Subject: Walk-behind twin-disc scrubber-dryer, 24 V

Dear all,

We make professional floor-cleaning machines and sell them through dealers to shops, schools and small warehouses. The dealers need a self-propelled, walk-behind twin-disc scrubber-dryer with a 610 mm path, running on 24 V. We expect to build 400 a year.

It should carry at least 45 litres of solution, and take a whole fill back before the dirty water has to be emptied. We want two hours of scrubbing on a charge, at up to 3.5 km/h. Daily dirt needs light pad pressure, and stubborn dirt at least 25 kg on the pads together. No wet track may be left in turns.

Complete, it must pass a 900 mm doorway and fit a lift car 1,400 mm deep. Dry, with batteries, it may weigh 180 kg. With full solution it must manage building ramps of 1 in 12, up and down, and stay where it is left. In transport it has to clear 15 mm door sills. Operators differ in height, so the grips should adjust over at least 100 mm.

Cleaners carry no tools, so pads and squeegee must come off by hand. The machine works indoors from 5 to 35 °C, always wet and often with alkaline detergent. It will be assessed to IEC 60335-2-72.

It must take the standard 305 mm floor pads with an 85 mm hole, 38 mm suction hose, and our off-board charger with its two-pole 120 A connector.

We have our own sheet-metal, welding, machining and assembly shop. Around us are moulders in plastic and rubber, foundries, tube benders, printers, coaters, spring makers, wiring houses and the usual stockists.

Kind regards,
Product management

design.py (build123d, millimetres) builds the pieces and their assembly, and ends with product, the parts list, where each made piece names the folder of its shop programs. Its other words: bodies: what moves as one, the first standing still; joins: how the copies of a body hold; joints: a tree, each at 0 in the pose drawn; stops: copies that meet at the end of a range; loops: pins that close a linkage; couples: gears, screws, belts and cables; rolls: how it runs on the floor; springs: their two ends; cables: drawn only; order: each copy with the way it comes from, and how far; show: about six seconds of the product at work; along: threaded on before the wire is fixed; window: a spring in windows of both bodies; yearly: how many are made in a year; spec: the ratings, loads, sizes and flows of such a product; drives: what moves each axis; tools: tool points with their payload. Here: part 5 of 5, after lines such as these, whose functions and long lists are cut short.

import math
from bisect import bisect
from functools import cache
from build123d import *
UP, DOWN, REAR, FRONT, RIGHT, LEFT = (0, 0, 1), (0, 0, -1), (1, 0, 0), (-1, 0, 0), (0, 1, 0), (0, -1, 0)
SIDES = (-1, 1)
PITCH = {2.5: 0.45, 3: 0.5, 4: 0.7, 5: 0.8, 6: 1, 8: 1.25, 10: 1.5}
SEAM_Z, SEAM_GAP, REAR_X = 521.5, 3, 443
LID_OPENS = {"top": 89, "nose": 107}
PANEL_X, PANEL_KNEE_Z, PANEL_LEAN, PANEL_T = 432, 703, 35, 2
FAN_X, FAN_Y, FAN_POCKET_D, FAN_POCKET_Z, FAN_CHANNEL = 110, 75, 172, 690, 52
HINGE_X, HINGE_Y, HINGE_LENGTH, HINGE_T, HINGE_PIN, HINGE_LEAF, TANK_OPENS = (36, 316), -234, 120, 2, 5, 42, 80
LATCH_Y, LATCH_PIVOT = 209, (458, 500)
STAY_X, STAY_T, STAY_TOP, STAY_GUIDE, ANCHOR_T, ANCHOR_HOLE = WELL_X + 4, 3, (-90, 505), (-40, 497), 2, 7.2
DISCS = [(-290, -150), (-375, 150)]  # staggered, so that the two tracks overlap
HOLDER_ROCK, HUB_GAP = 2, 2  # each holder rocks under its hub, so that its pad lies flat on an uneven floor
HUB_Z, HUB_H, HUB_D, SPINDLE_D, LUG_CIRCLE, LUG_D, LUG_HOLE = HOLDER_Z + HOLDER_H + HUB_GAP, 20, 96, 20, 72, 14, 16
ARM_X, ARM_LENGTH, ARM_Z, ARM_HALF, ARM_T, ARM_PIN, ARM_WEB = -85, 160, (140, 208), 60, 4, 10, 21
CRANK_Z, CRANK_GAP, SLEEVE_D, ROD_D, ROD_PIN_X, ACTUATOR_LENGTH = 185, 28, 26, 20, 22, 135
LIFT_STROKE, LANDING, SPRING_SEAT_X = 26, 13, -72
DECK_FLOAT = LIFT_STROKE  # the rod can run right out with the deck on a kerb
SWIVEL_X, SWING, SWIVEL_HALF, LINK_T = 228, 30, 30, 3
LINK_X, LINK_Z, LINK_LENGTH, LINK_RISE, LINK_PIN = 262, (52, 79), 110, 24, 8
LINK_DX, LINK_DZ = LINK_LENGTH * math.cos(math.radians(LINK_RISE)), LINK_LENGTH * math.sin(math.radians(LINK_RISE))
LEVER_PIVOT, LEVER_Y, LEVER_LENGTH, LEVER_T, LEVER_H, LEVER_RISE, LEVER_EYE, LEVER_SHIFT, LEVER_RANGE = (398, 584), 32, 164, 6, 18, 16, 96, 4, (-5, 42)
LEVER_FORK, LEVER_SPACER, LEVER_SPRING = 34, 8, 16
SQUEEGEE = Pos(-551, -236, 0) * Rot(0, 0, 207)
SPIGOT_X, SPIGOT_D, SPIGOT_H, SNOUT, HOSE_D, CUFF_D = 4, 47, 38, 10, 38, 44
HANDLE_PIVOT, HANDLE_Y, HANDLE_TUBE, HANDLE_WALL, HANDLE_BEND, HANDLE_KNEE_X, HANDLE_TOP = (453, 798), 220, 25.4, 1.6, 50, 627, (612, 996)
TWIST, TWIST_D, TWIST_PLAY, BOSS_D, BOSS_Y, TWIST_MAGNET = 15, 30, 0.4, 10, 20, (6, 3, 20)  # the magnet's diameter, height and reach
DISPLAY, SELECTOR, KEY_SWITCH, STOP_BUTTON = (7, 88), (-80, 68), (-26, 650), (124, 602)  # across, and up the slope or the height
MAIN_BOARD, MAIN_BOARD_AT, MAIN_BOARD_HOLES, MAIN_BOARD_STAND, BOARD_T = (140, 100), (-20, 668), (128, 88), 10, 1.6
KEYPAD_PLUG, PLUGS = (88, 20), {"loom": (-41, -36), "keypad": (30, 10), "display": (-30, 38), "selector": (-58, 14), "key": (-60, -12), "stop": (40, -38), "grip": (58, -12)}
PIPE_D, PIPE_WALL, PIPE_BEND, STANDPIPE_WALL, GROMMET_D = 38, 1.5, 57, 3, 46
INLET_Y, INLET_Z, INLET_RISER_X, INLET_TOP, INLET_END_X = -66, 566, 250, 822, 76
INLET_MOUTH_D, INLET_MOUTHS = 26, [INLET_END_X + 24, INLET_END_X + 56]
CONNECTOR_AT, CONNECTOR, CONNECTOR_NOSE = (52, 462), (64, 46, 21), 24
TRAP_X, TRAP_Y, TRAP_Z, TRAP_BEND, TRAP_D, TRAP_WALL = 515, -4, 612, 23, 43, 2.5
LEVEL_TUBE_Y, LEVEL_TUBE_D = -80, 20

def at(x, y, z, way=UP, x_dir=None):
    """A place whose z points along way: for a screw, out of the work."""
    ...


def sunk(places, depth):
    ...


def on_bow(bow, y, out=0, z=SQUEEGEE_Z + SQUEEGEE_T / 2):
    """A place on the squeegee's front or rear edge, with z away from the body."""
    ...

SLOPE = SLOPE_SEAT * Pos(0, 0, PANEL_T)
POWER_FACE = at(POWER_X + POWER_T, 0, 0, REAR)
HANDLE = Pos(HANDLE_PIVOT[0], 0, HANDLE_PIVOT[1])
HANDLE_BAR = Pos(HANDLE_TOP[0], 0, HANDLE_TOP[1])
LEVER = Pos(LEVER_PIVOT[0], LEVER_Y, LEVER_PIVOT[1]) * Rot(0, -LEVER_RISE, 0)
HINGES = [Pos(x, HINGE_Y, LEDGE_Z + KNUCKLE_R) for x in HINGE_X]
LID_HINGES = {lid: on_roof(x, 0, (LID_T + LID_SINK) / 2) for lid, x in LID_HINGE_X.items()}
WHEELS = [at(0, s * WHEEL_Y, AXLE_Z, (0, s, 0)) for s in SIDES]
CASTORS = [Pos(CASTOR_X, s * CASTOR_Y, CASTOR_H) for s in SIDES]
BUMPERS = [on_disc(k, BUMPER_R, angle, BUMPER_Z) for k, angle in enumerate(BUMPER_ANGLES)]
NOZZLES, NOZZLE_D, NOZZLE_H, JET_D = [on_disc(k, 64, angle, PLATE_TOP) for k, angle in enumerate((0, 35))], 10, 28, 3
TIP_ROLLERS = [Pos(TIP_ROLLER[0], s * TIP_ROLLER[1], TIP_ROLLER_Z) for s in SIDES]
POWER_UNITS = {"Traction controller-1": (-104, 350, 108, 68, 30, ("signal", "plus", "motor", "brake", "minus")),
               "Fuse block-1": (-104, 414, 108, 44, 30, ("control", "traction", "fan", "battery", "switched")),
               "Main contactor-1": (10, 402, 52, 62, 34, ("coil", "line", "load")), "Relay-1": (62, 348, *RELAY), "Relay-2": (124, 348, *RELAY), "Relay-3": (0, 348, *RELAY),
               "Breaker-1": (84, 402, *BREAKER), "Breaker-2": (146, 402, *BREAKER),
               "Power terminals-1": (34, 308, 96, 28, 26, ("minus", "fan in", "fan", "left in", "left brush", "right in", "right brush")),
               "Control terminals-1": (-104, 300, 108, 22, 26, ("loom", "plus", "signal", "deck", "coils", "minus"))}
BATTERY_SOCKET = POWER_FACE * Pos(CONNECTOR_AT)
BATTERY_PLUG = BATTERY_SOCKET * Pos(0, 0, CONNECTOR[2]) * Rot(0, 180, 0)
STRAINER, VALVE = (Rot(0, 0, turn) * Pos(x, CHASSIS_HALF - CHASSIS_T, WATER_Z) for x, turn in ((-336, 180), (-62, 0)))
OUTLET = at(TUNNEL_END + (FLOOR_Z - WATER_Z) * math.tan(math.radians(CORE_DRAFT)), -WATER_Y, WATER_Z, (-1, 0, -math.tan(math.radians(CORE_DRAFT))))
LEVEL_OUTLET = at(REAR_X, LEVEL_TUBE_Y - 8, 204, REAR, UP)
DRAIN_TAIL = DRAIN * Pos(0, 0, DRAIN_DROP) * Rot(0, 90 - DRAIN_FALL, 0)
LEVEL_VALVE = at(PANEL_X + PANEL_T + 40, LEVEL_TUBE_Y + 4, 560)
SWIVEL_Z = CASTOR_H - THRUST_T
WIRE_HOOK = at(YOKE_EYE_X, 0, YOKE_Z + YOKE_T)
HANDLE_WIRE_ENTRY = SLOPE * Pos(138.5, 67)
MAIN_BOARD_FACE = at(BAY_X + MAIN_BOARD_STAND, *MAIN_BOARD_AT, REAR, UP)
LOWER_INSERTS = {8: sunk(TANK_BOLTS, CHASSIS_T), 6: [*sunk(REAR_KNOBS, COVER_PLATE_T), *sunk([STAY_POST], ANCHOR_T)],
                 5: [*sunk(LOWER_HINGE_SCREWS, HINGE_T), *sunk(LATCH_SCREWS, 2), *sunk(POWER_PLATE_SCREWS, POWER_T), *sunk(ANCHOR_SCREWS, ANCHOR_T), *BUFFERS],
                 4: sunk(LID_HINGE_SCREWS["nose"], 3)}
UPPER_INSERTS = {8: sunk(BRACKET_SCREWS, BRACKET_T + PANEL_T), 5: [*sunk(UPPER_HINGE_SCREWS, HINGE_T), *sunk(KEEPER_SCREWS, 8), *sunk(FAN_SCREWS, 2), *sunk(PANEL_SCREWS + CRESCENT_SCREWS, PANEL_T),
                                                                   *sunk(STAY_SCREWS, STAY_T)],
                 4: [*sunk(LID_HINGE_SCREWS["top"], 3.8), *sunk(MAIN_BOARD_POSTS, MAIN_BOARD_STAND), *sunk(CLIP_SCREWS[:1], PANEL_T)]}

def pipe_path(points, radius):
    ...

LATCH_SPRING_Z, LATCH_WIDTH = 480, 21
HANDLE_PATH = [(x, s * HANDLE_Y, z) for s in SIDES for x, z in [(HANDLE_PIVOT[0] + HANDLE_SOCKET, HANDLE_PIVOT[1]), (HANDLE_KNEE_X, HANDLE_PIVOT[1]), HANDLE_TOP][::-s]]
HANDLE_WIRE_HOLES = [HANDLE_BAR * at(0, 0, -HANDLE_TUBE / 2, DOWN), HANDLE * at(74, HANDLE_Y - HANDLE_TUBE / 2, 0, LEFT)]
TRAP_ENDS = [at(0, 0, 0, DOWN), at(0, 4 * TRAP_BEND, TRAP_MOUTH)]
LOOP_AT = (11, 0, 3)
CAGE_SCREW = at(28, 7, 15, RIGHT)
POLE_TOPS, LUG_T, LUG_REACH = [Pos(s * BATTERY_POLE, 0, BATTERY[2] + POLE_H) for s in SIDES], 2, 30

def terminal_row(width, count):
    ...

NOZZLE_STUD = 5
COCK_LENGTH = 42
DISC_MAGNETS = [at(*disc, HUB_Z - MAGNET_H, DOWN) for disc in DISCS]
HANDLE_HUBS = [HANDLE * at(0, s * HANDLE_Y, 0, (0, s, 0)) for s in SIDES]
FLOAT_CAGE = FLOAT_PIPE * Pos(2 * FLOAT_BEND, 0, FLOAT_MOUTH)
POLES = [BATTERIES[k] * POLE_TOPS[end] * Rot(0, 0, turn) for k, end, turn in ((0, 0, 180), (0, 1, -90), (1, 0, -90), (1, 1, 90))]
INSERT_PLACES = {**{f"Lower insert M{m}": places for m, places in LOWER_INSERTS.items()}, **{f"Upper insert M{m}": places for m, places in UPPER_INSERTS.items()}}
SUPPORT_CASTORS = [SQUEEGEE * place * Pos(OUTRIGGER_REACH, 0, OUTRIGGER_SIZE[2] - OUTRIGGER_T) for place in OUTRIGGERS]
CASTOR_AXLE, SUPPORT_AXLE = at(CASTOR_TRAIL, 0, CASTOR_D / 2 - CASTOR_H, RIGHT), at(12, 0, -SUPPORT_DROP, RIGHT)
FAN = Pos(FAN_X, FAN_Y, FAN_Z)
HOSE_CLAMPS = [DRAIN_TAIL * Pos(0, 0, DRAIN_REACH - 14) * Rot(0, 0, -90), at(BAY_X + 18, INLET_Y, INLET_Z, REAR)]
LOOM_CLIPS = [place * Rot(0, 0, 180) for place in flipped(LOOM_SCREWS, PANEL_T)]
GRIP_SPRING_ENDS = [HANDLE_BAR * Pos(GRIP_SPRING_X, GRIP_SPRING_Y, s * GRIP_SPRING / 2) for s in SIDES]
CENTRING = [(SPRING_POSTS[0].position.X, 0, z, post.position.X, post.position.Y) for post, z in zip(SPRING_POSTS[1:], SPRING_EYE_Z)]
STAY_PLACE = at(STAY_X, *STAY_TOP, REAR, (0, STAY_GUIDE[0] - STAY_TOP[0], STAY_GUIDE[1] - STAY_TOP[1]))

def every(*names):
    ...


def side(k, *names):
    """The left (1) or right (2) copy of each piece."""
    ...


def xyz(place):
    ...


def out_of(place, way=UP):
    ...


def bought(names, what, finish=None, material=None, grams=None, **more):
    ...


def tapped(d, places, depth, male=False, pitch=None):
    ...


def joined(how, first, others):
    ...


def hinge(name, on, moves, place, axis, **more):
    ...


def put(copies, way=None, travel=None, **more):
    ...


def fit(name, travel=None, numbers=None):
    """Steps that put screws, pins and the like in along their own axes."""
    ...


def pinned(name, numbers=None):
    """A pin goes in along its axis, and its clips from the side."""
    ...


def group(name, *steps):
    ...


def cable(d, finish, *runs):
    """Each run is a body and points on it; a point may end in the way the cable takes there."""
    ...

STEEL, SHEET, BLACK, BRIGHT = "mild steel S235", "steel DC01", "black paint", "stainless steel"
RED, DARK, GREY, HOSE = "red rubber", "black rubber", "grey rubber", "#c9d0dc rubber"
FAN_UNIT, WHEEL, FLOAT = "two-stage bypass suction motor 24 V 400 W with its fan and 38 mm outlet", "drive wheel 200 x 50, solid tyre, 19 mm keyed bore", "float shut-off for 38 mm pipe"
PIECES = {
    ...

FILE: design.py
    **bought("Pad", "floor pad 305 mm, red", "#7c2226 rubber", "felt", 90),
    **bought("Fan case", FAN_UNIT, "zinc steel", "steel", 1700), **bought("Fan rotor", FAN_UNIT, "aluminium", "aluminium", 600),
    **bought("Exhaust cuff", "rubber hose cuff 38 x 44 x 40", "black rubber", "rubber EPDM"), **bought("Basket grommet", "rubber grommet 38 x 46 for 1 mm sheet", "black rubber", "rubber EPDM"),
    **bought("Wire grommet", "rubber grommet 4 x 7 for 2 mm sheet", "black rubber", "rubber EPDM"), **bought("Lid gasket", "EPDM lip seal profile 12 x 8.5, self-adhesive", "black rubber", "rubber EPDM"),
    **bought("Trap cuff", "soft hose cuff 38 x 44 x 24", HOSE, "TPE"), **bought("Float filter", "open-cell foam filter sleeve 56 x 68 x 60", "black rubber", "foam", 3),
    **bought("Float cage", FLOAT, "black plastic", "PP", threads=tapped(4, sunk([CAGE_SCREW], 8), 8)), **bought("Float ball", FLOAT, "white plastic", "PP", 6),
    **bought("Drain spigot", "weld-in hose elbow 38 mm", "white plastic", "HDPE"), **bought("Level outlet", "weld-in hose elbow 16 mm", "white plastic", "HDPE"),
    **bought("Outlet cock", "weld-in tank cock with 10 mm hose tail", "white plastic", "HDPE"),
    **bought("Nozzle", "hose tail 10 mm with M10 stud and 3 mm jet", "brass", "brass", threads=tapped(NOZZLE_D, [Pos()], NOZZLE_STUD, True)),
    **bought("Tee nozzle", "tee hose tail 10 mm with M10 stud and 3 mm jet", "brass", "brass", threads=tapped(NOZZLE_D, [Pos()], NOZZLE_STUD, True)),
    **bought("Strainer", "in-line water strainer, 80 mesh, 10 mm hose tails", "black plastic", "PP", 90, threads=tapped(5, [at(a * 16, 0, 12, RIGHT) for a in SIDES], 10)),
    **bought("Solenoid valve", "direct-acting water solenoid valve 24 V 6 W, from 0 bar, 10 mm hose tails", "black plastic", "PA6", 160, threads=tapped(5, [at(a * 16, 0, 12, RIGHT) for a in SIDES], 10)),
    **bought("Drain hose", "corrugated drain hose 38 mm with cuffs", "#17181a rubber", "TPE"), **bought("Suction hose", "corrugated suction hose 38 mm with cuffs", "#77797d rubber", "TPE"),
    **bought("Drain end", "drain hose end with screw-down cock and spout, 38 mm", "black plastic", "PP", 90), **bought("Level valve", "drain cock with hose socket, 18 mm", "#4a4c50 plastic", "PP"),
    **bought("Drain clip", "pipe clip 42 mm", "black plastic", "PA6"), **bought("Level clip", "pipe clip 26 mm", "black plastic", "PA6"), **bought("Downpipe clip", "pipe clip 50 mm", "black plastic", "PA6"),
    **bought("Band latch", "toggle latch, weld-on, stainless", BRIGHT, "stainless steel 304"),
    **bought("Battery", "sealed AGM lead-acid traction battery 12 V 100 Ah, M8 poles", "dark grey plastic", "PP", 31000, threads=tapped(8, POLE_TOPS, 13)),
    **bought("Main fuse", "battery terminal fuse 58 V 100 A on its bar, covered", "black plastic", "PA6", 45), **bought("Pole lug", "cable lug 16 mm2, M8", "zinc steel", "copper"),
    **bought("Pole cap", "rubber terminal cap for M8", DARK, "rubber EPDM"), **bought(["Battery socket", "Battery plug"], "two-pole battery connector pair 120 A", "black plastic", "PC", 90),
    **bought("Traction controller", "DC motor controller 24 V 45 A, four-quadrant, with brake output", "aluminium", "aluminium", 330),
    **bought("Fuse block", "fuse block 32 V, two feeds: 30 and 30 A switched, 7.5 A unswitched", "black plastic", "PA6", 220),
    **bought("Power terminals", "terminal block 100 A with a minus bar and three two-pole outlets", "black plastic", "PA6", 140),
    **bought("Control terminals", "plug-in terminal strip 16 A, 14 ways", "grey plastic", "PA6", 70),
    **bought("Main contactor", "DC contactor 24 V 100 A, 300 A making", "black plastic", "PA6", 380), **bought("Relay", "power relay 24 V 70 A", "black plastic", "PA6", 60),
    **bought("Breaker", "thermal circuit breaker 32 V 20 A, push to reset", "black plastic", "PA6", 45),
    **bought("Display", "graphic LCD module 128 x 64, 5 V", "#9fb0a4 plastic", "glass", 75), **bought("Grip sensor", "linear Hall position sensor module 5 V, potted", "black plastic", "ABS", 20),
    **bought("Selector knob", "22 mm selector head, four positions", "black plastic", "PA6", 25, threads=tapped(22, [Pos()], 18, True, 1)),
    **bought("Key lock", "22 mm key head with key and tag", BRIGHT, "zinc", 60, threads=tapped(22, [Pos()], 18, True, 1)),
    **bought("Stop button", "22 mm emergency stop head, red, twist to release", "#e02a14 plastic", "PA6", 40, threads=tapped(22, [Pos()], 18, True, 1)),
    **bought(["Selector switch", "Key switch", "Stop switch"], "22 mm contact block with ring nut, 24 V 6 A", "dark grey plastic", "PA6", 30, threads=tapped(22, [Pos(0, 0, -PANEL_T)], 16, False, 1)),
}
HOSES = ("Drain hose", "Suction hose")
for hose in HOSES:
    PIECES[hose]["tube"] = HOSE_D

HANDS = ((1, "left"), (2, "right"))
BODIES = {
    "frame": ["Chassis-1"],
    **{f"{hand} wheel": side(k, "Half shaft", "Wheel key", "Wheel centre", "Tyre", "Wheel washer", "Wheel bolt") for k, hand in HANDS},
    **{f"{hand} castor": side(k, "Castor fork") for k, hand in HANDS},
    **{f"{hand} castor wheel": side(k, "Castor wheel") for k, hand in HANDS},
    "lower arm": ["Lift arm-1", *every("Crank", "Crank pin", "Crank clip"), *every("Arm bush")[:4]],
    "upper arm": ["Lift arm-2", *every("Arm bush")[4:]],
    "actuator": ["Actuator case-1"], "rod": every("Actuator rod", "Rod pin", "Rod clip"), "sleeve": every("Spring sleeve", "Pressure spring"),
    "deck": [*every("Deck plate", "Deck bracket", "Deck bolt", "Deck nut", "Gearbox", "Brush motor", "Gearbox bolt", "Nozzle", "Tee nozzle", "Hatch post", "Cover post", "Bumper post", "Post screw", "Bumper washer",
                    "Bumper screw", "Deck cover", "Cover screw", "Hatch", "Hatch screw", "Cover sleeve", "Hatch sleeve", "Cowl", "Cowl screw", "Cowl nut"), *every("Arm pin")[2:], *every("Arm clip")[4:]],
    **{f"{hand} disc": side(k, "Spindle", "Disc key", "Disc hub", "Disc magnet", "Magnet screw") for k, hand in HANDS},
    **{f"{hand} holder": side(k, "Pad holder", "Holder keeper", "Pad", "Centre lock", "Lock screw") for k, hand in HANDS},
    **{f"{hand} bumper": side(k, "Bumper roller") for k, hand in HANDS},
    "swivel": [*every("Swivel", "Swivel spring post", "Post nut"), *every("Link pin")[:2], *every("Link clip")[:4]],
    "lower link": ["Squeegee link-1"], "upper link": ["Squeegee link-2"], "yoke": [*every("Yoke", "Wire hook", "Hook nut"), *every("Link pin")[2:], *every("Link clip")[4:]],
    "latch": ["Latch hook-1"], "nose lid": every("Nose lid", "Nose hinge leaf"), "top lid": every("Top lid", "Top hinge leaf", "Lid gasket"), "stay": ["Stay-1"],
    **{f"{hand} knob": side(k, "Handle knob") for k, hand in HANDS},
    "upper tank": [*every("Upper tank", "Upper insert M8", "Upper insert M5", "Upper insert M4", "Upper hinge leaf", "Upper hinge screw", "Latch keeper", "Keeper screw", "Top hinge base", "Basket grommet",
                          "Top hinge screw", "Fan case", "Fan gasket", "Fan cushion", "Fan plate", "Fan screw", "Exhaust pipe", "Exhaust cuff", "Inlet pipe", "Debris basket", "Float pipe", "Float cage", "Float filter", "Drain spigot", "Drain hose",
                          "Drain end", "Suction hose", "Trap", "Level valve", "Drain clip", "Level clip", "Clip screw", "Main board", "Board spacer", "Board screw", "Panel", "Panel screw", "Crescent",
                          "Crescent screw", "Standoff", "Fascia", "Key mat", "Keypad board", "Display", "Keypad screw", "Selector knob", "Selector switch", "Key lock", "Key switch", "Stop button", "Stop switch",
                          "Lever bracket", "Gate screw", "Lever pin", "Lever clip", "Left handle bracket", "Right handle bracket", "Bracket hook", "Bracket screw", "Display window", "Stop collar", "Loom clip", "Loom screw", "Loom nut",
                          "Stay bracket", "Stay screw", "Stay pin", "Stay clip", "Hose clamp", "Cage screw", "Trap cuff", "Clip nut", "Gate nut", "Knob nut", "Lever spacer", "Lever spring"),
                   "Lid pin-1", "Wire grommet-1", *every("Rosette")[:2], *every("Rosette screw")],
    "fan": ["Fan rotor-1"], "float": ["Float ball-1"], "lever": every("Lift lever", "Lever ball"),
    "handle": [*every("Handle", "Handle hub", "Hub screw", "Spring pin", "Tray end", "Lid end", "Box tray", "Box lid", "Box screw", "Box nut", "Grip sensor", "Sensor post", "Sensor screw",
                      "Box boss", "Boss screw", "Spring seat", "Seat screw", "Grip spring"), *every("Rosette")[2:], *every("Wire grommet")[1:]],
    "grip": every("Rear shell", "Front shell", "Grip", "Grip magnet"),
    **{f"{hand} tip roller": side(k, "Tip roller") for k, hand in HANDS},
    **{f"{hand} support": side(k, "Support fork") for k, hand in HANDS},
    **{f"{hand} support wheel": side(k, "Support wheel") for k, hand in HANDS},
}
JOINS = [
    *joined("weld", "Chassis-1", every("Castor beam", "Lift cheek", "Actuator lug", "Wheel guard", "Tie nut")), *joined("weld", "Lift arm-1", every("Crank")),
    *joined("weld", "Handle-1", every("Box boss")), *joined("weld", "Box tray-1", every("Tray end")), *joined("weld", "Box lid-1", every("Lid end")),
    *joined("glue", "Squeegee body-1", every("Spigot", "Tip plug")), ["Band latch-1", "Rear band-1", "weld"],
    *[[f"Knob nut-{k}", f"{hand.title()} handle bracket-1", "weld"] for k, hand in HANDS], *joined("weld", "Right handle bracket-1", every("Bracket hook")),
    *[[nut, f"Wheel guard-{k // 2 + 1}", "press"] for k, nut in enumerate(every("Flap nut"))], *joined("press", "Lever bracket-1", every("Gate nut")),
    *joined("press", "Box tray-1", every("Box nut", "Sensor post")),
    *joined("weld", "Lower tank-1", every("Outlet cock", "Level outlet")), *joined("weld", "Upper tank-1", every("Drain spigot", "Inlet pipe", "Float pipe")),
    *joined("press", "Lift arm-1", every("Arm bush")[:4]), *joined("press", "Lift arm-2", every("Arm bush")[4:]),
    # The tanks' inserts are pressed hot into their blind bosses, and the plastic flows round their knurl
    *joined("press", "Lower tank-1", every(*[name for name in INSERT_PLACES if name.startswith("Lower")])),
    *joined("press", "Upper tank-1", every(*[name for name in INSERT_PLACES if name.startswith("Upper")])),
    ["Exhaust pipe-1", "Fan plate-1", "weld"], *joined("press", "Exhaust cuff-1", every("Exhaust pipe", "Fan case")), ["Downpipe-1", "Downpipe clip-1", "clamp"],
    ["Float filter-1", "Float cage-1", "press"], *joined("press", "Basket grommet-1", every("Debris basket", "Inlet pipe")),
    ["Drain hose-1", "Drain spigot-1", "press"], ["Drain end-1", "Drain hose-1", "press"], ["Suction hose-1", "Inlet pipe-1", "press"], *joined("press", "Trap-1", every("Suction hose", "Trap cuff")),
    *[[clamp, cuff, "clamp"] for clamp, cuff in zip(every("Hose clamp"), every(*HOSES))], ["Float cage-1", "Float pipe-1", "clamp"],
    ["Drain end-1", "Drain clip-1", "snap"], ["Level valve-1", "Level clip-1", "snap"], *joined("snap", "Handle-1", every("Wire grommet")[1:]),
    ["Lid pin-1", "Top hinge base-1", "press"], ["Lid pin-2", "Nose hinge base-1", "press"], ["Top hinge leaf-1", "Top lid-1", "glue"], ["Nose hinge leaf-1", "Nose lid-1", "glue"],
    ["Lid gasket-1", "Top lid-1", "glue"], *joined("glue", "Deck cover-1", every("Cowl nut")), ["Fan gasket-1", "Fan case-1", "glue"], ["Fan cushion-1", "Fan plate-1", "glue"],
    *joined("glue", "Panel-1", every("Fascia", "Display window", "Stop collar")), *joined("press", "Panel-1", [*every("Standoff", "Clip nut"), "Wire grommet-1"]), ["Lever ball-1", "Lift lever-1", "press"],
    *[[f"Spring pin-{k}", f"Handle hub-{k}", "press"] for k, _ in HANDS], *joined("press", "Squeegee body-1", every("Band pin")),
    *joined("glue", "Rear shell-1", every("Front shell", "Grip magnet")), *joined("glue", "Front shell-1", every("Grip")),
    *[[f"Holder keeper-{k}", f"Pad holder-{k}", "press"] for k, _ in HANDS], *[[cap, bolt, "press"] for cap, bolt in zip(every("Pole cap"), every("Pole bolt"))],
]
LINK_DROP, HANDLE_RANGE, KNOB_LOOSE, LATCH_OPENS = 27, [-40, 20], 900, 16
JOINTS = [
    *[hinge(f"{hand} wheel", "frame", f"{hand} wheel", WHEELS[k - 1], LEFT) for k, hand in HANDS],
    *[hinge(f"{hand} castor", "frame", f"{hand} castor", CASTORS[k - 1], UP) for k, hand in HANDS],
    *[hinge(f"{hand} castor wheel", f"{hand} castor", f"{hand} castor wheel", CASTORS[k - 1] * CASTOR_AXLE, LEFT) for k, hand in HANDS],
    hinge("actuator swing", "frame", "actuator", (ROD_PIN_X + ACTUATOR_LENGTH, 0, CRANK_Z), LEFT),
    {"name": "deck lift", "type": "slide", "on": "actuator", "moves": "rod", "at": [ROD_PIN_X, 0, CRANK_Z], "axis": FRONT, "range": [0, LIFT_STROKE]},
    {"name": "deck float", "type": "slide", "on": "rod", "moves": "sleeve", "at": [ROD_PIN_X, 0, CRANK_Z], "axis": REAR, "range": [0, DECK_FLOAT], "after": {"deck lift": LIFT_STROKE}, "holds_by": "load"},
    hinge("lower arm", "frame", "lower arm", (ARM_X, 0, ARM_Z[0]), LEFT), hinge("upper arm", "frame", "upper arm", (ARM_X, 0, ARM_Z[1]), LEFT),
    hinge("deck level", "lower arm", "deck", (ARM_X - ARM_LENGTH, 0, ARM_Z[0]), LEFT),
    *[hinge(f"{hand} disc", "deck", f"{hand} disc", (*DISCS[k - 1], HUB_Z), (UP, DOWN)[k - 1]) for k, hand in HANDS],
    *[{"name": f"{hand} holder", "type": "ball", "on": f"{hand} disc", "moves": f"{hand} holder", "at": xyz(DISC_MAGNETS[k - 1]), "axis": UP,
       "range": {"tilt": [-HOLDER_ROCK, HOLDER_ROCK], "lean": [-HOLDER_ROCK, HOLDER_ROCK], "turn": [-1, 1]}, "holds_by": "load"} for k, hand in HANDS],
    *[hinge(f"{hand} bumper", "deck", f"{hand} bumper", BUMPERS[k - 1], UP) for k, hand in HANDS],
    hinge("squeegee swing", "frame", "swivel", (SWIVEL_X, 0, SWIVEL_Z), UP, range=[-SWING, SWING]),
    hinge("upper link", "swivel", "upper link", (LINK_X, 0, LINK_Z[1]), RIGHT), hinge("lower link", "swivel", "lower link", (LINK_X, 0, LINK_Z[0]), RIGHT),
    hinge("yoke level", "upper link", "yoke", (LINK_X + LINK_DX, 0, LINK_Z[1] + LINK_DZ), RIGHT),
    hinge("latch", "frame", "latch", (LATCH_PIVOT[0], LATCH_Y, LATCH_PIVOT[1]), RIGHT, range=[0, LATCH_OPENS]),
    hinge("tank", "frame", "upper tank", HINGES[0], REAR, range=[0, TANK_OPENS], after={"latch": LATCH_OPENS}),
    hinge("nose lid", "frame", "nose lid", LID_HINGES["nose"], RIGHT, range=[0, LID_OPENS["nose"]]),
    hinge("top lid", "upper tank", "top lid", LID_HINGES["top"], RIGHT, range=[0, LID_OPENS["top"]]),
    hinge("fan", "upper tank", "fan", FAN, UP),
    {"name": "float", "type": "slide", "on": "upper tank", "moves": "float", "at": xyz(FLOAT_CAGE), "axis": UP, "range": [0, 36], "holds_by": "load"},
    # The lever rocks aside on its wide pivot hole
    {"name": "lever", "type": "turn-slide", "on": "upper tank", "moves": "lever", "at": xyz(LEVER), "axis": RIGHT,
     "range": {"turn": [0, LEVER_RANGE[1]], "slide": [0, LEVER_SHIFT]}, "after": {"lever.slide": LEVER_SHIFT}, "holds_by": ["Lift lever-1", "Panel-1"]},
    hinge("stay", "upper tank", "stay", STAY_PLACE, REAR),
    *[{"name": f"{hand} knob", "type": "screw", "on": "upper tank", "moves": f"{hand} knob", "at": xyz(hub), "axis": out_of(hub), "pitch": PITCH[8], "range": [0, 4 * KNOB_LOOSE], "comes_out": True}
      for (_, hand), hub in zip(HANDS, HANDLE_HUBS)],
    hinge("handle", "upper tank", "handle", HANDLE, RIGHT, range=HANDLE_RANGE, after={"left knob": KNOB_LOOSE, "right knob": KNOB_LOOSE}, holds_by=["Rosette-1", "Rosette-3"]),
    hinge("grip", "handle", "grip", HANDLE_BAR, LEFT, range=[-TWIST, TWIST]),
    *[hinge(f"{hand} tip roller", "frame", f"{hand} tip roller", SQUEEGEE * TIP_ROLLERS[k - 1], UP) for k, hand in HANDS],
    *[hinge(f"{hand} support", "frame", f"{hand} support", SUPPORT_CASTORS[k - 1], UP) for k, hand in HANDS],
    *[hinge(f"{hand} support wheel", f"{hand} support", f"{hand} support wheel", SUPPORT_CASTORS[k - 1] * SUPPORT_AXLE, out_of(SUPPORT_CASTORS[k - 1], RIGHT)) for k, hand in HANDS],
]

NORMAL = out_of(SLOPE)
INWARD = [-v for v in NORMAL]
OUTWARD = ((1, LEFT), (2, RIGHT))
ORDER = [
    put("Chassis-1"), put(every("Castor beam", "Lift cheek", "Actuator lug", "Tie nut"), DOWN, 140), *[put(f"Wheel guard-{k}", way, 30) for k, way in OUTWARD],
    *fit("Flap nut", 6), put(every("Splash flap"), REAR, 20), *fit("Flap screw"),

    group("lower arm", put("Lift arm-1"), put(every("Crank"), UP, 50), *fit("Arm bush", 12, range(1, 5)),
          group("actuator", put("Spring sleeve-1"), put("Pressure spring-1", REAR, 120), put(every("Actuator case", "Actuator rod"), REAR, 40), *pinned("Rod pin")),
          put("@actuator", REAR, 40), *pinned("Crank pin")),
    group("upper arm", put("Lift arm-2"), *fit("Arm bush", 12, range(5, 9))),
    put("@upper arm", FRONT, 80), *pinned("Arm pin", [2]), put("@lower arm", DOWN, 140), *pinned("Arm pin", [1]), *pinned("Actuator pin"),
    group("deck", put("Deck plate-1"), put("Deck bracket-1", UP, 20), *fit("Deck bolt"), put(every("Deck nut"), DOWN, 20), put(every("Nozzle", "Tee nozzle"), UP, 20),
          *[put(side(k, "Gearbox", "Brush motor", "Spindle"), UP, 140) for k, _ in HANDS], *fit("Gearbox bolt"),
          put(every("Hatch post", "Cover post", "Bumper post"), UP, 20), *fit("Post screw"), put(every("Disc key"), REAR, 10), put(every("Disc hub"), DOWN, 40), put(every("Disc magnet"), DOWN, 20), put(every("Magnet screw"), DOWN, 30),
          put("Bumper roller-1", UP, 20), put("Bumper washer-1", UP, 20), *fit("Bumper screw", None, [1])),
    put("@deck", DOWN, 280), *pinned("Arm pin", [3, 4]),
    group("deck cover", put("Deck cover-1"), *fit("Cowl nut", 6)), put("@deck cover", path=[[0, 0, 1], [0, -11, 0], [0, 0, 320]]), put(every("Cover sleeve"), UP, 10), *fit("Cover screw"),
    put("Bumper roller-2", UP, 40), put("Bumper washer-2", UP, 40), *fit("Bumper screw", 40, [2]), put(every("Hatch"), UP, 20), put(every("Hatch sleeve"), UP, 14), *fit("Hatch screw"), put("Cowl-1", UP, 200), *fit("Cowl screw"),
    *fit("Swing stop"), put("Thrust plate-1", DOWN, 12), put("Swivel-1", DOWN, 30), *pinned("Swivel pin"),
    put("Centring spring-1", DOWN, 20), put("Centring spring-2", DOWN, 20), put(every("Swivel spring post", "Beam spring post"), DOWN, 30), put("Post nut-1", path=[[0, 0, 8], [-24, 0, 0], [0, 0, -90]]),
    put("Squeegee link-2", DOWN, 90), put("Squeegee link-1", DOWN, 60), *pinned("Link pin", [1, 2]), put("Yoke-1", REAR, 60), *pinned("Link pin", [3, 4]), put("Wire hook-1", UP, 20), put("Hook nut-1", DOWN, 14),
    put("Strainer-1", REAR, 100), put("Solenoid valve-1", DOWN, 120), *fit("Water screw"),
    group("lower tank", put("Lower tank-1"), *[step for m in LOWER_INSERTS for step in fit(f"Lower insert M{m}", 16)], put("Level outlet-1", out_of(LEVEL_OUTLET), 12), put("Outlet cock-1", out_of(OUTLET), 12)),
    put("@lower tank", path=[[0, 0, 30], [8, 0, 0], [0, 0, 400]]), *fit("Tank bolt", 230),
    put(every("Transaxle case", "Transaxle motor", "Parking brake", "Half shaft"), DOWN, 100), *fit("Axle bolt"), *fit("Axle nut", 16),
    put(every("Wheel key"), REAR, 10), *[step for k, way in OUTWARD for step in (put(side(k, "Wheel centre", "Tyre"), way, 60), put(f"Wheel washer-{k}", way, 20))], *fit("Wheel bolt"),
    *[put(side(k, "Castor plate", "Castor fork", "Castor wheel"), DOWN, 20) for k, _ in HANDS],
    *[put(every("Castor bolt")[k::2], path=[[0, 0, -16], [0, s * 8, 0], [0, 0, -90]]) for k, s in enumerate(SIDES)],
    group("nose hinge", put("Nose hinge base-1"), put("Nose hinge leaf-1", out_of(LID_HINGES["nose"]), 12), put("Lid pin-2", RIGHT, 45)),
    put("@nose hinge", out_of(LID_HINGES["nose"]), 20), *fit("Nose hinge screw"), put("Nose lid-1", out_of(LID_HINGES["nose"]), 30),
    *[step for k, hand in HANDS for step in (
        group(f"{hand} holder", put(f"Pad holder-{k}"), put(f"Holder keeper-{k}", UP, 20), put(f"Pad-{k}", DOWN, 20), put(f"Centre lock-{k}", DOWN, 20), put(f"Lock screw-{k}", DOWN, 20)),
        put(f"@{hand} holder", path=[[0, 0, -30], [0, SIDES[k - 1] * 360, 0]]))],
    put("Stay anchor-1", REAR, 10), *fit("Anchor screw"), put("Battery tray-1", UP, 280), put(every("Battery"), UP, 280), put(every("Hold-down"), UP, 40), *fit("Tie bolt"),
    group("power plate", put("Power plate-1"), put(list(POWER_UNITS), REAR, 20), *fit("Unit screw"), put(every("Battery socket", "Battery plug"), REAR, 20), *fit("Socket screw"),
          put("Downpipe clip-1", FRONT, 10), *fit("Downpipe screw", 70), put("Downpipe-1", UP, 150)),
    put("@power plate", UP, 280), *fit("Power plate screw", 20),
    put(every("Main fuse", "Pole lug"), UP, 20), *fit("Pole bolt"), put(every("Pole cap"), UP, 20),
    put("Rear cover-1", path=[[3, 0, 0], [0, 0, 12], [60, 0, 0]]), put(every("Cover knob"), REAR, 20),
    put("Latch base-1", REAR, 20), *fit("Latch screw", 36), put(every("Lower hinge leaf"), UP, 20), *fit("Lower hinge screw"), put(every("Buffer"), UP, 14),
    group("upper tank", put("Upper tank-1"), *[step for m in UPPER_INSERTS for step in fit(f"Upper insert M{m}", 16)],
          put("Drain spigot-1", DOWN, 20), put("Inlet pipe-1", path=[[-80, 0, 0], [0, 0, 36], [-50, 0, 0], [0, 0, 164], [-115, 0, 0], [0, 0, 300]]),
          group("basket", put("Debris basket-1"), put("Basket grommet-1", REAR, 10)), put("@basket", path=[[-84, 0, 0], [0, 0, 220]]),
          group("float", put("Float pipe-1"), put(every("Float cage", "Float ball"), DOWN, 30), *fit("Cage screw"), put("Float filter-1", DOWN, 70)), put("@float", UP, 300),
          group("fan", put("Fan plate-1"), put("Exhaust pipe-1", UP, 30), put("Exhaust cuff-1", FRONT, 24), put("Fan cushion-1", UP, 10),
                put(every("Fan case", "Fan rotor"), FRONT, 100), put("Fan gasket-1", UP, 10)), put("@fan", DOWN, 180), *fit("Fan screw"),
          put(every("Upper hinge leaf"), DOWN, 20), *fit("Upper hinge screw"), put("Latch keeper-1", REAR, 20), *fit("Keeper screw"),
          put(every("Board spacer"), REAR, 20), put("Main board-1", REAR, 120), *fit("Board screw"),
          group("stay", put("Stay bracket-1"), put("Stay-1", FRONT, 10), *pinned("Stay pin")), put("@stay", DOWN, 20), *fit("Stay screw"),
          group("top hinge", put("Top hinge base-1"), put("Top hinge leaf-1", out_of(LID_HINGES["top"]), 12), put("Lid pin-1", RIGHT, 45)),
          put("@top hinge", out_of(LID_HINGES["top"]), 20), *fit("Top hinge screw"), group("top lid", put("Top lid-1"), put("Lid gasket-1", DOWN, 20)), put("@top lid", UP, 30),
          group("panel", put("Panel-1"), *fit("Standoff", 14), *fit("Clip nut", 6), put(["Fascia-1", "Wire grommet-1"], NORMAL, 10), put("Display window-1", NORMAL, 10), put(every("Key mat", "Display"), INWARD, 20), put("Keypad board-1", INWARD, 10), *fit("Keypad screw"),
                put("Loom clip-1", FRONT, 10), put("Loom clip-2", FRONT, 10), *fit("Loom screw"), put(every("Loom nut"), FRONT, 12), put("Stop collar-1", REAR, 10),
                put("Selector knob-1", NORMAL, 30), put("Selector switch-1", INWARD, 30), put(every("Key lock", "Stop button"), REAR, 30), put(every("Key switch", "Stop switch"), FRONT, 30),
                group("lever bracket", put("Lever bracket-1"), *fit("Gate nut", 6)), put("@lever bracket", FRONT, 20), *fit("Gate screw"),
                put("Lift lever-1", out_of(LEVER, FRONT), 170), put(every("Lever spacer", "Lever spring"), FRONT, 30), *pinned("Lever pin"), put("Lever ball-1", out_of(LEVER, REAR), 24),
                put("Level clip-1", REAR, 10), *fit("Clip screw", 80, [2])),
          put("@panel", REAR, 160), *fit("Panel screw"), put("Drain clip-1", NORMAL, 10), *fit("Clip screw", 80, [1]), put("Crescent-1", REAR, 80), *fit("Crescent screw"),
          *[group(hose.lower(), put(f"{hose}-1"), put(f"Hose clamp-{k}", out_of(HOSE_CLAMPS[k - 1], DOWN), 24)) for k, hose in enumerate(HOSES, 1)],
          put("Drain end-1", NORMAL, 60), put("@drain hose", out_of(DRAIN_TAIL), 40), put("@suction hose", REAR, 40), put("Trap-1", UP, 30), put("Trap cuff-1", UP, 30), put("Level valve-1", REAR, 40)),
    put("@upper tank", UP, 200), *pinned("Hinge pin"), put("Stay post-1", path=[[20, 0, 0], [0, 40, 12], [450, 0, 0]]), put("Latch spring-1", REAR, 20), put("Latch hook-1", REAR, 30), *pinned("Latch pin"),
    group("handle", put("Handle-1"), put(every("Box boss"), DOWN, 10), *fit("Wire grommet", 6, (2, 3)),
          put("Front shell-1", FRONT, 30), put("Rear shell-1", REAR, 30), put("Grip magnet-1", REAR, 10), put(every("Grip"), along="Handle-1"), put("Grip spring-1", REAR, 20), put("Spring seat-1", REAR, 20),
          group("box tray", put("Box tray-1"), put(every("Tray end"), UP, 40), *fit("Box nut", 6), put(every("Sensor post"), DOWN, 10), put("Grip sensor-1", UP, 50), *fit("Sensor screw", 50)),
          put("@box tray", DOWN, 50), *fit("Boss screw"), put(every("Seat screw"), DOWN, 16),
          group("box lid", put("Box lid-1"), put(every("Lid end"), DOWN, 70)), put("@box lid", UP, 70), *fit("Box screw"),
          put(every("Handle hub"), FRONT, 50), *[put(f"Spring pin-{k}", way, 40) for k, way in OUTWARD], put("Rosette-3", RIGHT, 10), put("Rosette-4", LEFT, 10), *fit("Hub screw"),
          *[group(f"{hand} bracket", put(f"{hand.title()} handle bracket-1"), *[put(every("Bracket hook"), RIGHT, 10)] * (hand == "right"), put(f"Knob nut-{k}", OUTWARD[2 - k][1], 10),
                  put(f"Rosette-{k}", OUTWARD[k - 1][1], 10), *fit("Rosette screw", None, range(4 * k - 3, 4 * k + 1))) for k, hand in HANDS],
          put("@left bracket", RIGHT, 30), put("@right bracket", LEFT, 30), *[put(f"Handle knob-{k}", way, 66) for k, way in OUTWARD]),
    put("@handle", NORMAL, 160), *fit("Bracket screw"),
    group("squeegee", put("Squeegee body-1"), put("Spigot-1", UP, 30), put(every("Tip plug"), DOWN, 10), *fit("Band pin", 12), put("Front blade-1", out_of(SQUEEGEE, FRONT), 30), put("Front band-1", out_of(SQUEEGEE, FRONT), 30),
          put("Rear blade-1", out_of(SQUEEGEE, REAR), 30), group("rear band", put("Rear band-1"), put("Band latch-1", out_of(SQUEEGEE * on_bow("rear", 320)), 20)),
          put("@rear band", out_of(SQUEEGEE, REAR), 30), *fit("Band screw"), *fit("Catch screw"),
          put(every("Outrigger spacer", "Tip post"), UP, 20), put(every("Outrigger"), UP, 30), *fit("Outrigger bolt"), *[put(side(k, "Support stem", "Support fork", "Support wheel"), DOWN, 30) for k, _ in HANDS], put(every("Support nut"), UP, 15),
          put(every("Tip roller"), UP, 20), put(every("Tip washer"), UP, 10), *fit("Tip screw"), put(every("Squeegee knob"), UP, 20)),
    put("@squeegee", UP, 20),
]


def terminal(name, called, *way):
    """Where a lug or plug lies on a unit of the power plate."""
    y, z, width, height, depth, terminals = POWER_UNITS[name]
    return (*xyz(POWER_FACE * Pos(y + terminal_row(width, len(terminals))[terminals.index(called)], z + height / 2 - 8, depth + 3)), *way)


def jumper(d, finish, first, second, x, *by):
    """From terminal to terminal, arched out to x; by are places (y, z) on the way."""
    a, b = terminal(*first), terminal(*second)
    return cable(d, finish, ("frame", a, *[(x, y, z) for y, z in by or [((a[1] + b[1]) / 2, (a[2] + b[2]) / 2)]], b))


def pole(k, sense=1):
    """Where a cable leaves (1) or enters (-1) a battery's lug."""
    return (*xyz(POLES[k] * Pos(LUG_REACH, 0, 4.5)), out_of(POLES[k], (sense, 0, 0)))


def down_the_way(x, y):
    """From the battery well down under the chassis."""
    return [(x + 22, y - 26, 300), (x, y, 265, DOWN), (x - 6, y - 3, 226), (x - 44, y - 14, 208)]


def connector(half, lead, way):
    """Where the plus (1) or minus (-1) lead enters the battery's socket or leaves its plug."""
    return (*xyz(half * Pos(CONNECTOR[0] - CONNECTOR_NOSE / 2, lead * 11, CONNECTOR[2] / 2)), way)


def hose_tail(unit, end):
    return (*xyz(unit * Pos(end * 36, -30, 0)), FRONT)


def in_clip(k, way):
    return (*xyz(LOOM_CLIPS[k] * Pos(LOOP_AT)), way)


def on_board(plug, way=FRONT):
    return (*xyz(MAIN_BOARD_FACE * Pos(*PLUGS[plug], BOARD_T + 1)), way)


def behind_slope(u, v, depth, way=INWARD):
    return (*xyz(SLOPE * Pos(u, v, -depth)), way)


CONTROLLER, FUSES, CONTACTOR, LEFT_RELAY, RIGHT_RELAY, FAN_RELAY, LEFT_BREAKER, RIGHT_BREAKER, POWER, CONTROL = POWER_UNITS
BAR_X, BAR_Z = HANDLE_TOP
IN_THE_TUBE = [xyz(pipe_path(HANDLE_PATH, HANDLE_BEND) @ (share / 100)) for share in range(92, 52, -3)]
CABLES = [
    # Batteries and main fuse to the socket; from the plug to the contactor and the minus bar
    cable(8, DARK, ("frame", pole(1), pole(2, -1))),
    cable(8, RED, ("frame", pole(0), (342, -66, 494), (328, 10, 497), (317, 75, 497), (336, 118, 494), (384, 136, 482), connector(BATTERY_SOCKET, 1, LEFT))),
    cable(8, DARK, ("frame", pole(3), (322, 154, 497), (380, 156, 470), connector(BATTERY_SOCKET, -1, LEFT))),
    cable(8, RED, ("frame", connector(BATTERY_PLUG, 1, LEFT), (416, -24, 468), (430, -8, 450), terminal(CONTACTOR, "line", DOWN))),
    cable(8, DARK, ("frame", connector(BATTERY_PLUG, -1, LEFT), (408, -30, 438), (414, -33, 390), (424, -28, 335), terminal(POWER, "minus"))),
    jumper(6, RED, (CONTACTOR, "load"), (FUSES, "switched"), 436, (8, 410), (-40, 418)), jumper(3, RED, (CONTACTOR, "line"), (FUSES, "battery"), 434, (-16, 440), (-60, 440)),
    # Each branch from its fuse or breaker, and its return
    jumper(5, RED, (FUSES, "traction"), (CONTROLLER, "plus"), 429), jumper(5, DARK, (CONTROLLER, "minus"), (POWER, "minus"), 430),
    jumper(6, RED, (CONTACTOR, "load"), (LEFT_BREAKER, "in"), 432), jumper(6, RED, (CONTACTOR, "load"), (RIGHT_BREAKER, "in"), 434, (60, 432), (116, 428)),
    jumper(6, RED, (LEFT_BREAKER, "out"), (LEFT_RELAY, "in"), 429), jumper(6, RED, (LEFT_RELAY, "out"), (POWER, "left in"), 427),
    jumper(6, RED, (RIGHT_BREAKER, "out"), (RIGHT_RELAY, "in"), 429), jumper(6, RED, (RIGHT_RELAY, "out"), (POWER, "right in"), 429),
    jumper(5, RED, (FUSES, "fan"), (FAN_RELAY, "in"), 433, (-70, 404), (-26, 372)), jumper(5, RED, (FAN_RELAY, "out"), (POWER, "fan in"), 427),
    jumper(3, RED, (FUSES, "control"), (CONTROL, "plus"), 429, (-156, 390), (-150, 330)), jumper(3, DARK, (CONTROL, "minus"), (POWER, "minus"), 424),
    # Two-core leads to the four coils, and the controller's signals
    jumper(4, GREY, (CONTROL, "coils"), (CONTACTOR, "coil"), 434, (-56, 336), (-20, 398)), jumper(4, GREY, (CONTROL, "coils"), (FAN_RELAY, "coil"), 431),
    jumper(4, GREY, (CONTROL, "coils"), (LEFT_RELAY, "coil"), 435, (-30, 322), (24, 340)), jumper(4, GREY, (CONTROL, "coils"), (RIGHT_RELAY, "coil"), 438, (-30, 316), (80, 338)),
    jumper(5, GREY, (CONTROL, "signal"), (CONTROLLER, "signal"), 429),
    # Two-core cables to the motors, the brake, the actuator and the valve; the control loom
    cable(8, DARK, ("frame", terminal(CONTROLLER, "motor"), (436, -70, 330), (434, -20, 292), (430, 60, 289), *down_the_way(400, 140), (260, 100, 190), (170, 88, 168), (123, 88, 135))),
    cable(4, GREY, ("frame", terminal(CONTROLLER, "brake"), (438, -56, 330), (438, -20, 300), (437, 60, 297), *down_the_way(398, 151), (260, 124, 176), (170, 122, 156), (119, 122, 131))),
    cable(10, DARK, ("frame", terminal(POWER, "right brush"), (426, 88, 310), *down_the_way(392, 130), (280, 78, 219), (60, 76, 221), (-130, 77, 220), (-186, 72, 219)),
          ("deck", (-236, 64, 248), (-258, 62, 300), (-290, 62, 334, FRONT))),
    cable(10, DARK, ("frame", terminal(POWER, "left brush"), (431, 70, 304), *down_the_way(399, 122), (310, 20, 216), (240, -64, 219), (60, -77, 221), (-130, -77, 220), (-186, -72, 219)),
          ("deck", (-234, -64, 248), (-254, -62, 300), (-285, -62, 334, FRONT))),
    cable(6, GREY, ("frame", terminal(CONTROL, "deck"), (428, -50, 291), (424, 60, 288), *down_the_way(391, 141), (280, 70, 200), (200, 50, 192)), ("actuator", (143, 42, 188, FRONT))),
    cable(5, GREY, ("frame", terminal(CONTROL, "deck"), (431, -50, 298), (431, 60, 296), *down_the_way(391, 149), (260, 88, 206), (60, 82, 204), (-36, 76, 176), (-62, 104, 168, RIGHT))),
    cable(8, DARK, ("frame", terminal(POWER, "fan"), (436, 0, 346), (436, -34, 400), (424, -42, 442), (380, -40, 456), (340, -100, 476), (326, -136, 498), (280, -146, 502)),
          ("upper tank", (206, -150, 510), (186, -90, 510), (188, -10, 508), (192, 22, 524), (178, 54, 552), (155, FAN_Y, 570))),
    cable(10, DARK, ("frame", terminal(CONTROL, "loom"), (432, -168, 340), (428, -172, 410), (400, -174, 448), (350, -176, 464), (326, -172, 496), (260, -164, 502), (226, -124, 503)),
          ("upper tank", (256, -72, 510), (320, -30, 511), (354, -8, 520), (372, 8, 560), (380, 14, 606), on_board("loom"))),
    # The main board's inputs
    cable(4, GREY, ("upper tank", behind_slope(*KEYPAD_PLUG, 12), (390, 50, 706), (378, -16, 700), on_board("keypad"))),
    cable(2, GREY, ("upper tank", behind_slope(*DISPLAY, 12), (370, -10, 748), (376, -50, 680), on_board("display"))),
    cable(4, GREY, ("upper tank", behind_slope(SELECTOR[0] + 15, SELECTOR[1], 36, RIGHT), (380, -44, 716), (378, -38, 640), on_board("selector"))),
    cable(4, GREY, ("upper tank", (PANEL_X - 40, *KEY_SWITCH, FRONT), (378, -16, 628), on_board("key"))),
    cable(4, RED, ("upper tank", (PANEL_X - 44, *STOP_BUTTON, FRONT), (382, 118, 622), (412, 112, 628), in_clip(1, UP), (414, 100, 672), (384, 54, 696), on_board("stop"))),
    cable(4, DARK, ("upper tank", on_board("grip", REAR), (378, 30, 716), (396, 96, 676), (416, 124, 668), in_clip(0, UP), (408, 134, 716), (380, 138, 738), *[(*xyz(HANDLE_WIRE_ENTRY * Pos(0, 0, out)), NORMAL) for out in (-10, 8)], behind_slope(170, 58, -40)[:3], behind_slope(179, 46, -76)[:3]),
          ("handle", xyz(HANDLE_WIRE_HOLES[1] * Pos(-22, 0, 24)), (*xyz(HANDLE_WIRE_HOLES[1]), RIGHT), *IN_THE_TUBE, (*xyz(HANDLE_WIRE_HOLES[0]), DOWN), (BAR_X + 22, -6, BAR_Z - 18, REAR))),
    # Solution hoses, the level tube and the squeegee's lift wire
    cable(13, HOSE, ("frame", (*xyz(OUTLET * Pos(0, 0, COCK_LENGTH)), FRONT), hose_tail(STRAINER, -1))),
    cable(13, HOSE, ("frame", hose_tail(STRAINER, 1), (250, -96, 188), (226, -20, 175), (214, 60, 175), (160, 114, 190), hose_tail(VALVE, 1))),
    cable(13, HOSE, ("frame", hose_tail(VALVE, -1), (-132, 110, 190)), ("deck", (-196, 100, 176), (-270, 150, 187), (*xyz(NOZZLES[1] * Pos(0, 0, NOZZLE_H)), DOWN))),
    cable(13, HOSE, ("deck", (*xyz(NOZZLES[1] * Pos(0, -22, 11)), out_of(NOZZLES[1], LEFT)), (-281, 118, 150), (-273, 50, 184), (-273, -60, 186), (-246, -120, 186), (*xyz(NOZZLES[0] * Pos(0, 0, NOZZLE_H)), DOWN))),
    cable(LEVEL_TUBE_D, "#c49a6c rubber", ("frame", (*xyz(LEVEL_OUTLET * Pos(28, 0, 20)), out_of(LEVEL_OUTLET, REAR)), (474, LEVEL_TUBE_Y - 6, 330, UP)), ("upper tank", (*xyz(LEVEL_VALVE * Pos(0, 0, -40)), UP))),
    cable(3, BRIGHT, ("lever", (*xyz(LEVER * Pos(LEVER_EYE, 0, 0)), LEFT), (*xyz(LEVER * Pos(LEVER_EYE, -9, -13)), DOWN)), ("yoke", (*xyz(WIRE_HOOK * Pos(0, 0, 20)), DOWN))),
]

product = {
    "name": "Walk-behind twin-disc floor scrubber-dryer",
    "yearly": 400,
    "pieces": PIECES,
    "bodies": BODIES,
    "joins": JOINS,
    "joints": JOINTS,
    "loops": [{"between": ["upper arm", "deck"], "at": [ARM_X - ARM_LENGTH, 0, ARM_Z[1]], "axis": LEFT}, {"between": ["sleeve", "lower arm"], "at": [ARM_X, 0, CRANK_Z], "axis": LEFT},
              {"between": ["lower link", "yoke"], "at": [LINK_X + LINK_DX, 0, LINK_Z[0] + LINK_DZ], "axis": RIGHT},
              {"between": ["stay", "frame"], "type": "slot", "at": [STAY_X + STAY_T / 2, *STAY_GUIDE], "axis": REAR, "along": out_of(STAY_PLACE, REAR)}],
    "stops": [{"joint": "tank", "at": TANK_OPENS, "between": ["Stay-1", "Stay post-1"]},
              *[{"joint": "grip", "at": s * TWIST, "between": [shell, "Box boss-1"]} for s, shell in zip(SIDES, every("Rear shell", "Front shell"))]],
    "couples": [{"follows": "yoke level", "drive": "lever.turn", "ratio": -LINK_DROP / LEVER_RANGE[1], "cable": True}],
    "springs": [{"copy": "Pressure spring-1", "from": ["sleeve", [SPRING_SEAT_X, 0, CRANK_Z]], "to": ["rod", [ROD_PIN_X - 10, 0, CRANK_Z]]},
                {"copy": "Latch spring-1", "from": ["frame", [REAR_X + 2, LATCH_Y, LATCH_SPRING_Z]], "to": ["latch", [REAR_X + 22, LATCH_Y, LATCH_SPRING_Z]]},
                {"copy": "Lever spring-1", "from": ["lever", xyz(LEVER * Pos(0, LEVER_T / 2, 0))], "to": ["upper tank", xyz(LEVER * Pos(0, LEVER_T / 2 + LEVER_SPRING, 0))]},
                {"copy": "Grip spring-1", "from": ["handle", xyz(GRIP_SPRING_ENDS[0])], "to": ["grip", xyz(GRIP_SPRING_ENDS[1])], "window": True},
                *[{"copy": f"Centring spring-{k}", "from": ["swivel", [x, y, z]], "to": ["frame", [u, v, z]]} for k, (x, y, z, u, v) in enumerate(CENTRING, 1)]],
    "rolls": {"along": FRONT, "wheels": [[f"{hand} {wheel}", f"{tyre}-{k}"] for wheel, tyre in (("wheel", "Tyre"), ("castor wheel", "Castor wheel")) for k, hand in HANDS]},
    "drives": [*[{"joint": f"{hand} wheel", "by": ["Transaxle case-1", f"Half shaft-{k}"], "rated": 8, "peak": 20, "speed": 636, "brake": True} for k, hand in HANDS],
               *[{"joint": f"{hand} disc", "by": side(k, "Gearbox", "Spindle"), "rated": 12, "peak": 30, "speed": 1320} for k, hand in HANDS],
               {"joint": "deck lift", "by": ["Actuator case-1", "Actuator rod-1"], "rated": 1500, "peak": 1500, "speed": 6, "brake": True},
               {"joint": "fan", "by": ["Fan case-1", "Fan rotor-1"], "rated": 0.2, "peak": 0.5, "speed": 90000}],
    "tools": [{"on": "Lower tank-1", "at": [-81, 0, 408], "payload_kg": 52}],  # the solution, filled to 600 mm over the floor; the upper tank takes 40 litres before the float shuts
    # Rails. 24 V, 65 A (150 A at a start): two sealed 12 V 100 Ah batteries in series, the 100 A fuse on the plus pole, 16 mm2 to the battery socket, and from its plug to the main contactor.
    #   The charger is a unit of its own, off the machine: it goes into the socket in the plug's place, so the machine is dead while it charges.
    #   Every return ends on the power terminals' minus bar. The control rail (7.5 A fuse) hangs on the contactor's unswitched side.
    #   24 V, 7.5 A: control, through the control terminals and the 14-core loom to the main board. 5 V, 0.3 A: the main board's regulator.
    # Stop: key switch and stop button lie in series with the control rail, which feeds the contactor's coil and the actuator; either one cuts every drive, and the brake falls in.
    # Transaxle, 11 A (28 A peak): 30 A fuse, traction controller; 2 x 4 mm2. The main board gives it speed and direction through the loom.
    # Brush motors, 18 A each (45 A peak): each has its own 20 A breaker and 70 A relay (1 and 2), and they start half a second apart; 2 x 6 mm2 each.
    # Suction motor, 17 A: 30 A fuse, relay 3; 2 x 4 mm2.
    # Actuator, 3 A: two reversing relays on the main board, which times it for normal pad pressure; its own end switches stop it raised and at heavy pressure.
    # Valve and the four coils: MOSFETs on the main board; it pulses the valve as the selector says, from 0.3 to 1.6 litres a minute.
    # Inputs of the main board: keypad (four cores), display (five), water selector, and the twist grip's Hall sensor (three cores, through the handle's tube).
    #   The sensor gives 2.5 V at rest and 0.5 to 4.5 V over the twist; at rest, or outside that range, traction, brushes and water stop.
    "cables": CABLES,
    "order": ORDER,
    "show": [{"move": {"deck lift": LANDING, "deck float": 0, "lever.slide": LEVER_SHIFT}, "seconds": 1.2}, {"move": {"lever.turn": LEVER_RANGE[1], "grip": TWIST}, "seconds": 0.6},
             {"move": {"roll": -300, "left disc": 1440, "right disc": 1440, "fan": 3600, "squeegee swing": SWING}, "seconds": 2}, {"move": {"grip": -TWIST}, "seconds": 0.3},
             {"move": {"roll": 0, "left disc": 2880, "right disc": 2880, "fan": 7200, "squeegee swing": -SWING}, "seconds": 2}, {"move": {"grip": 0, "squeegee swing": 0}, "seconds": 0.5}],
    "spec": {"grams": 155000,
             "volts": 24, "flows": [{"of": "water", "bar": 0.1, "in": xyz(Pos(TRAP_X, TRAP_Y, TRAP_Z) * TRAP_ENDS[1] * Pos(0, 0, -6)), "out": [INLET_MOUTHS[0], INLET_Y, INLET_TOP - PIPE_D / 2 + 6], "bore": 25}]},
}
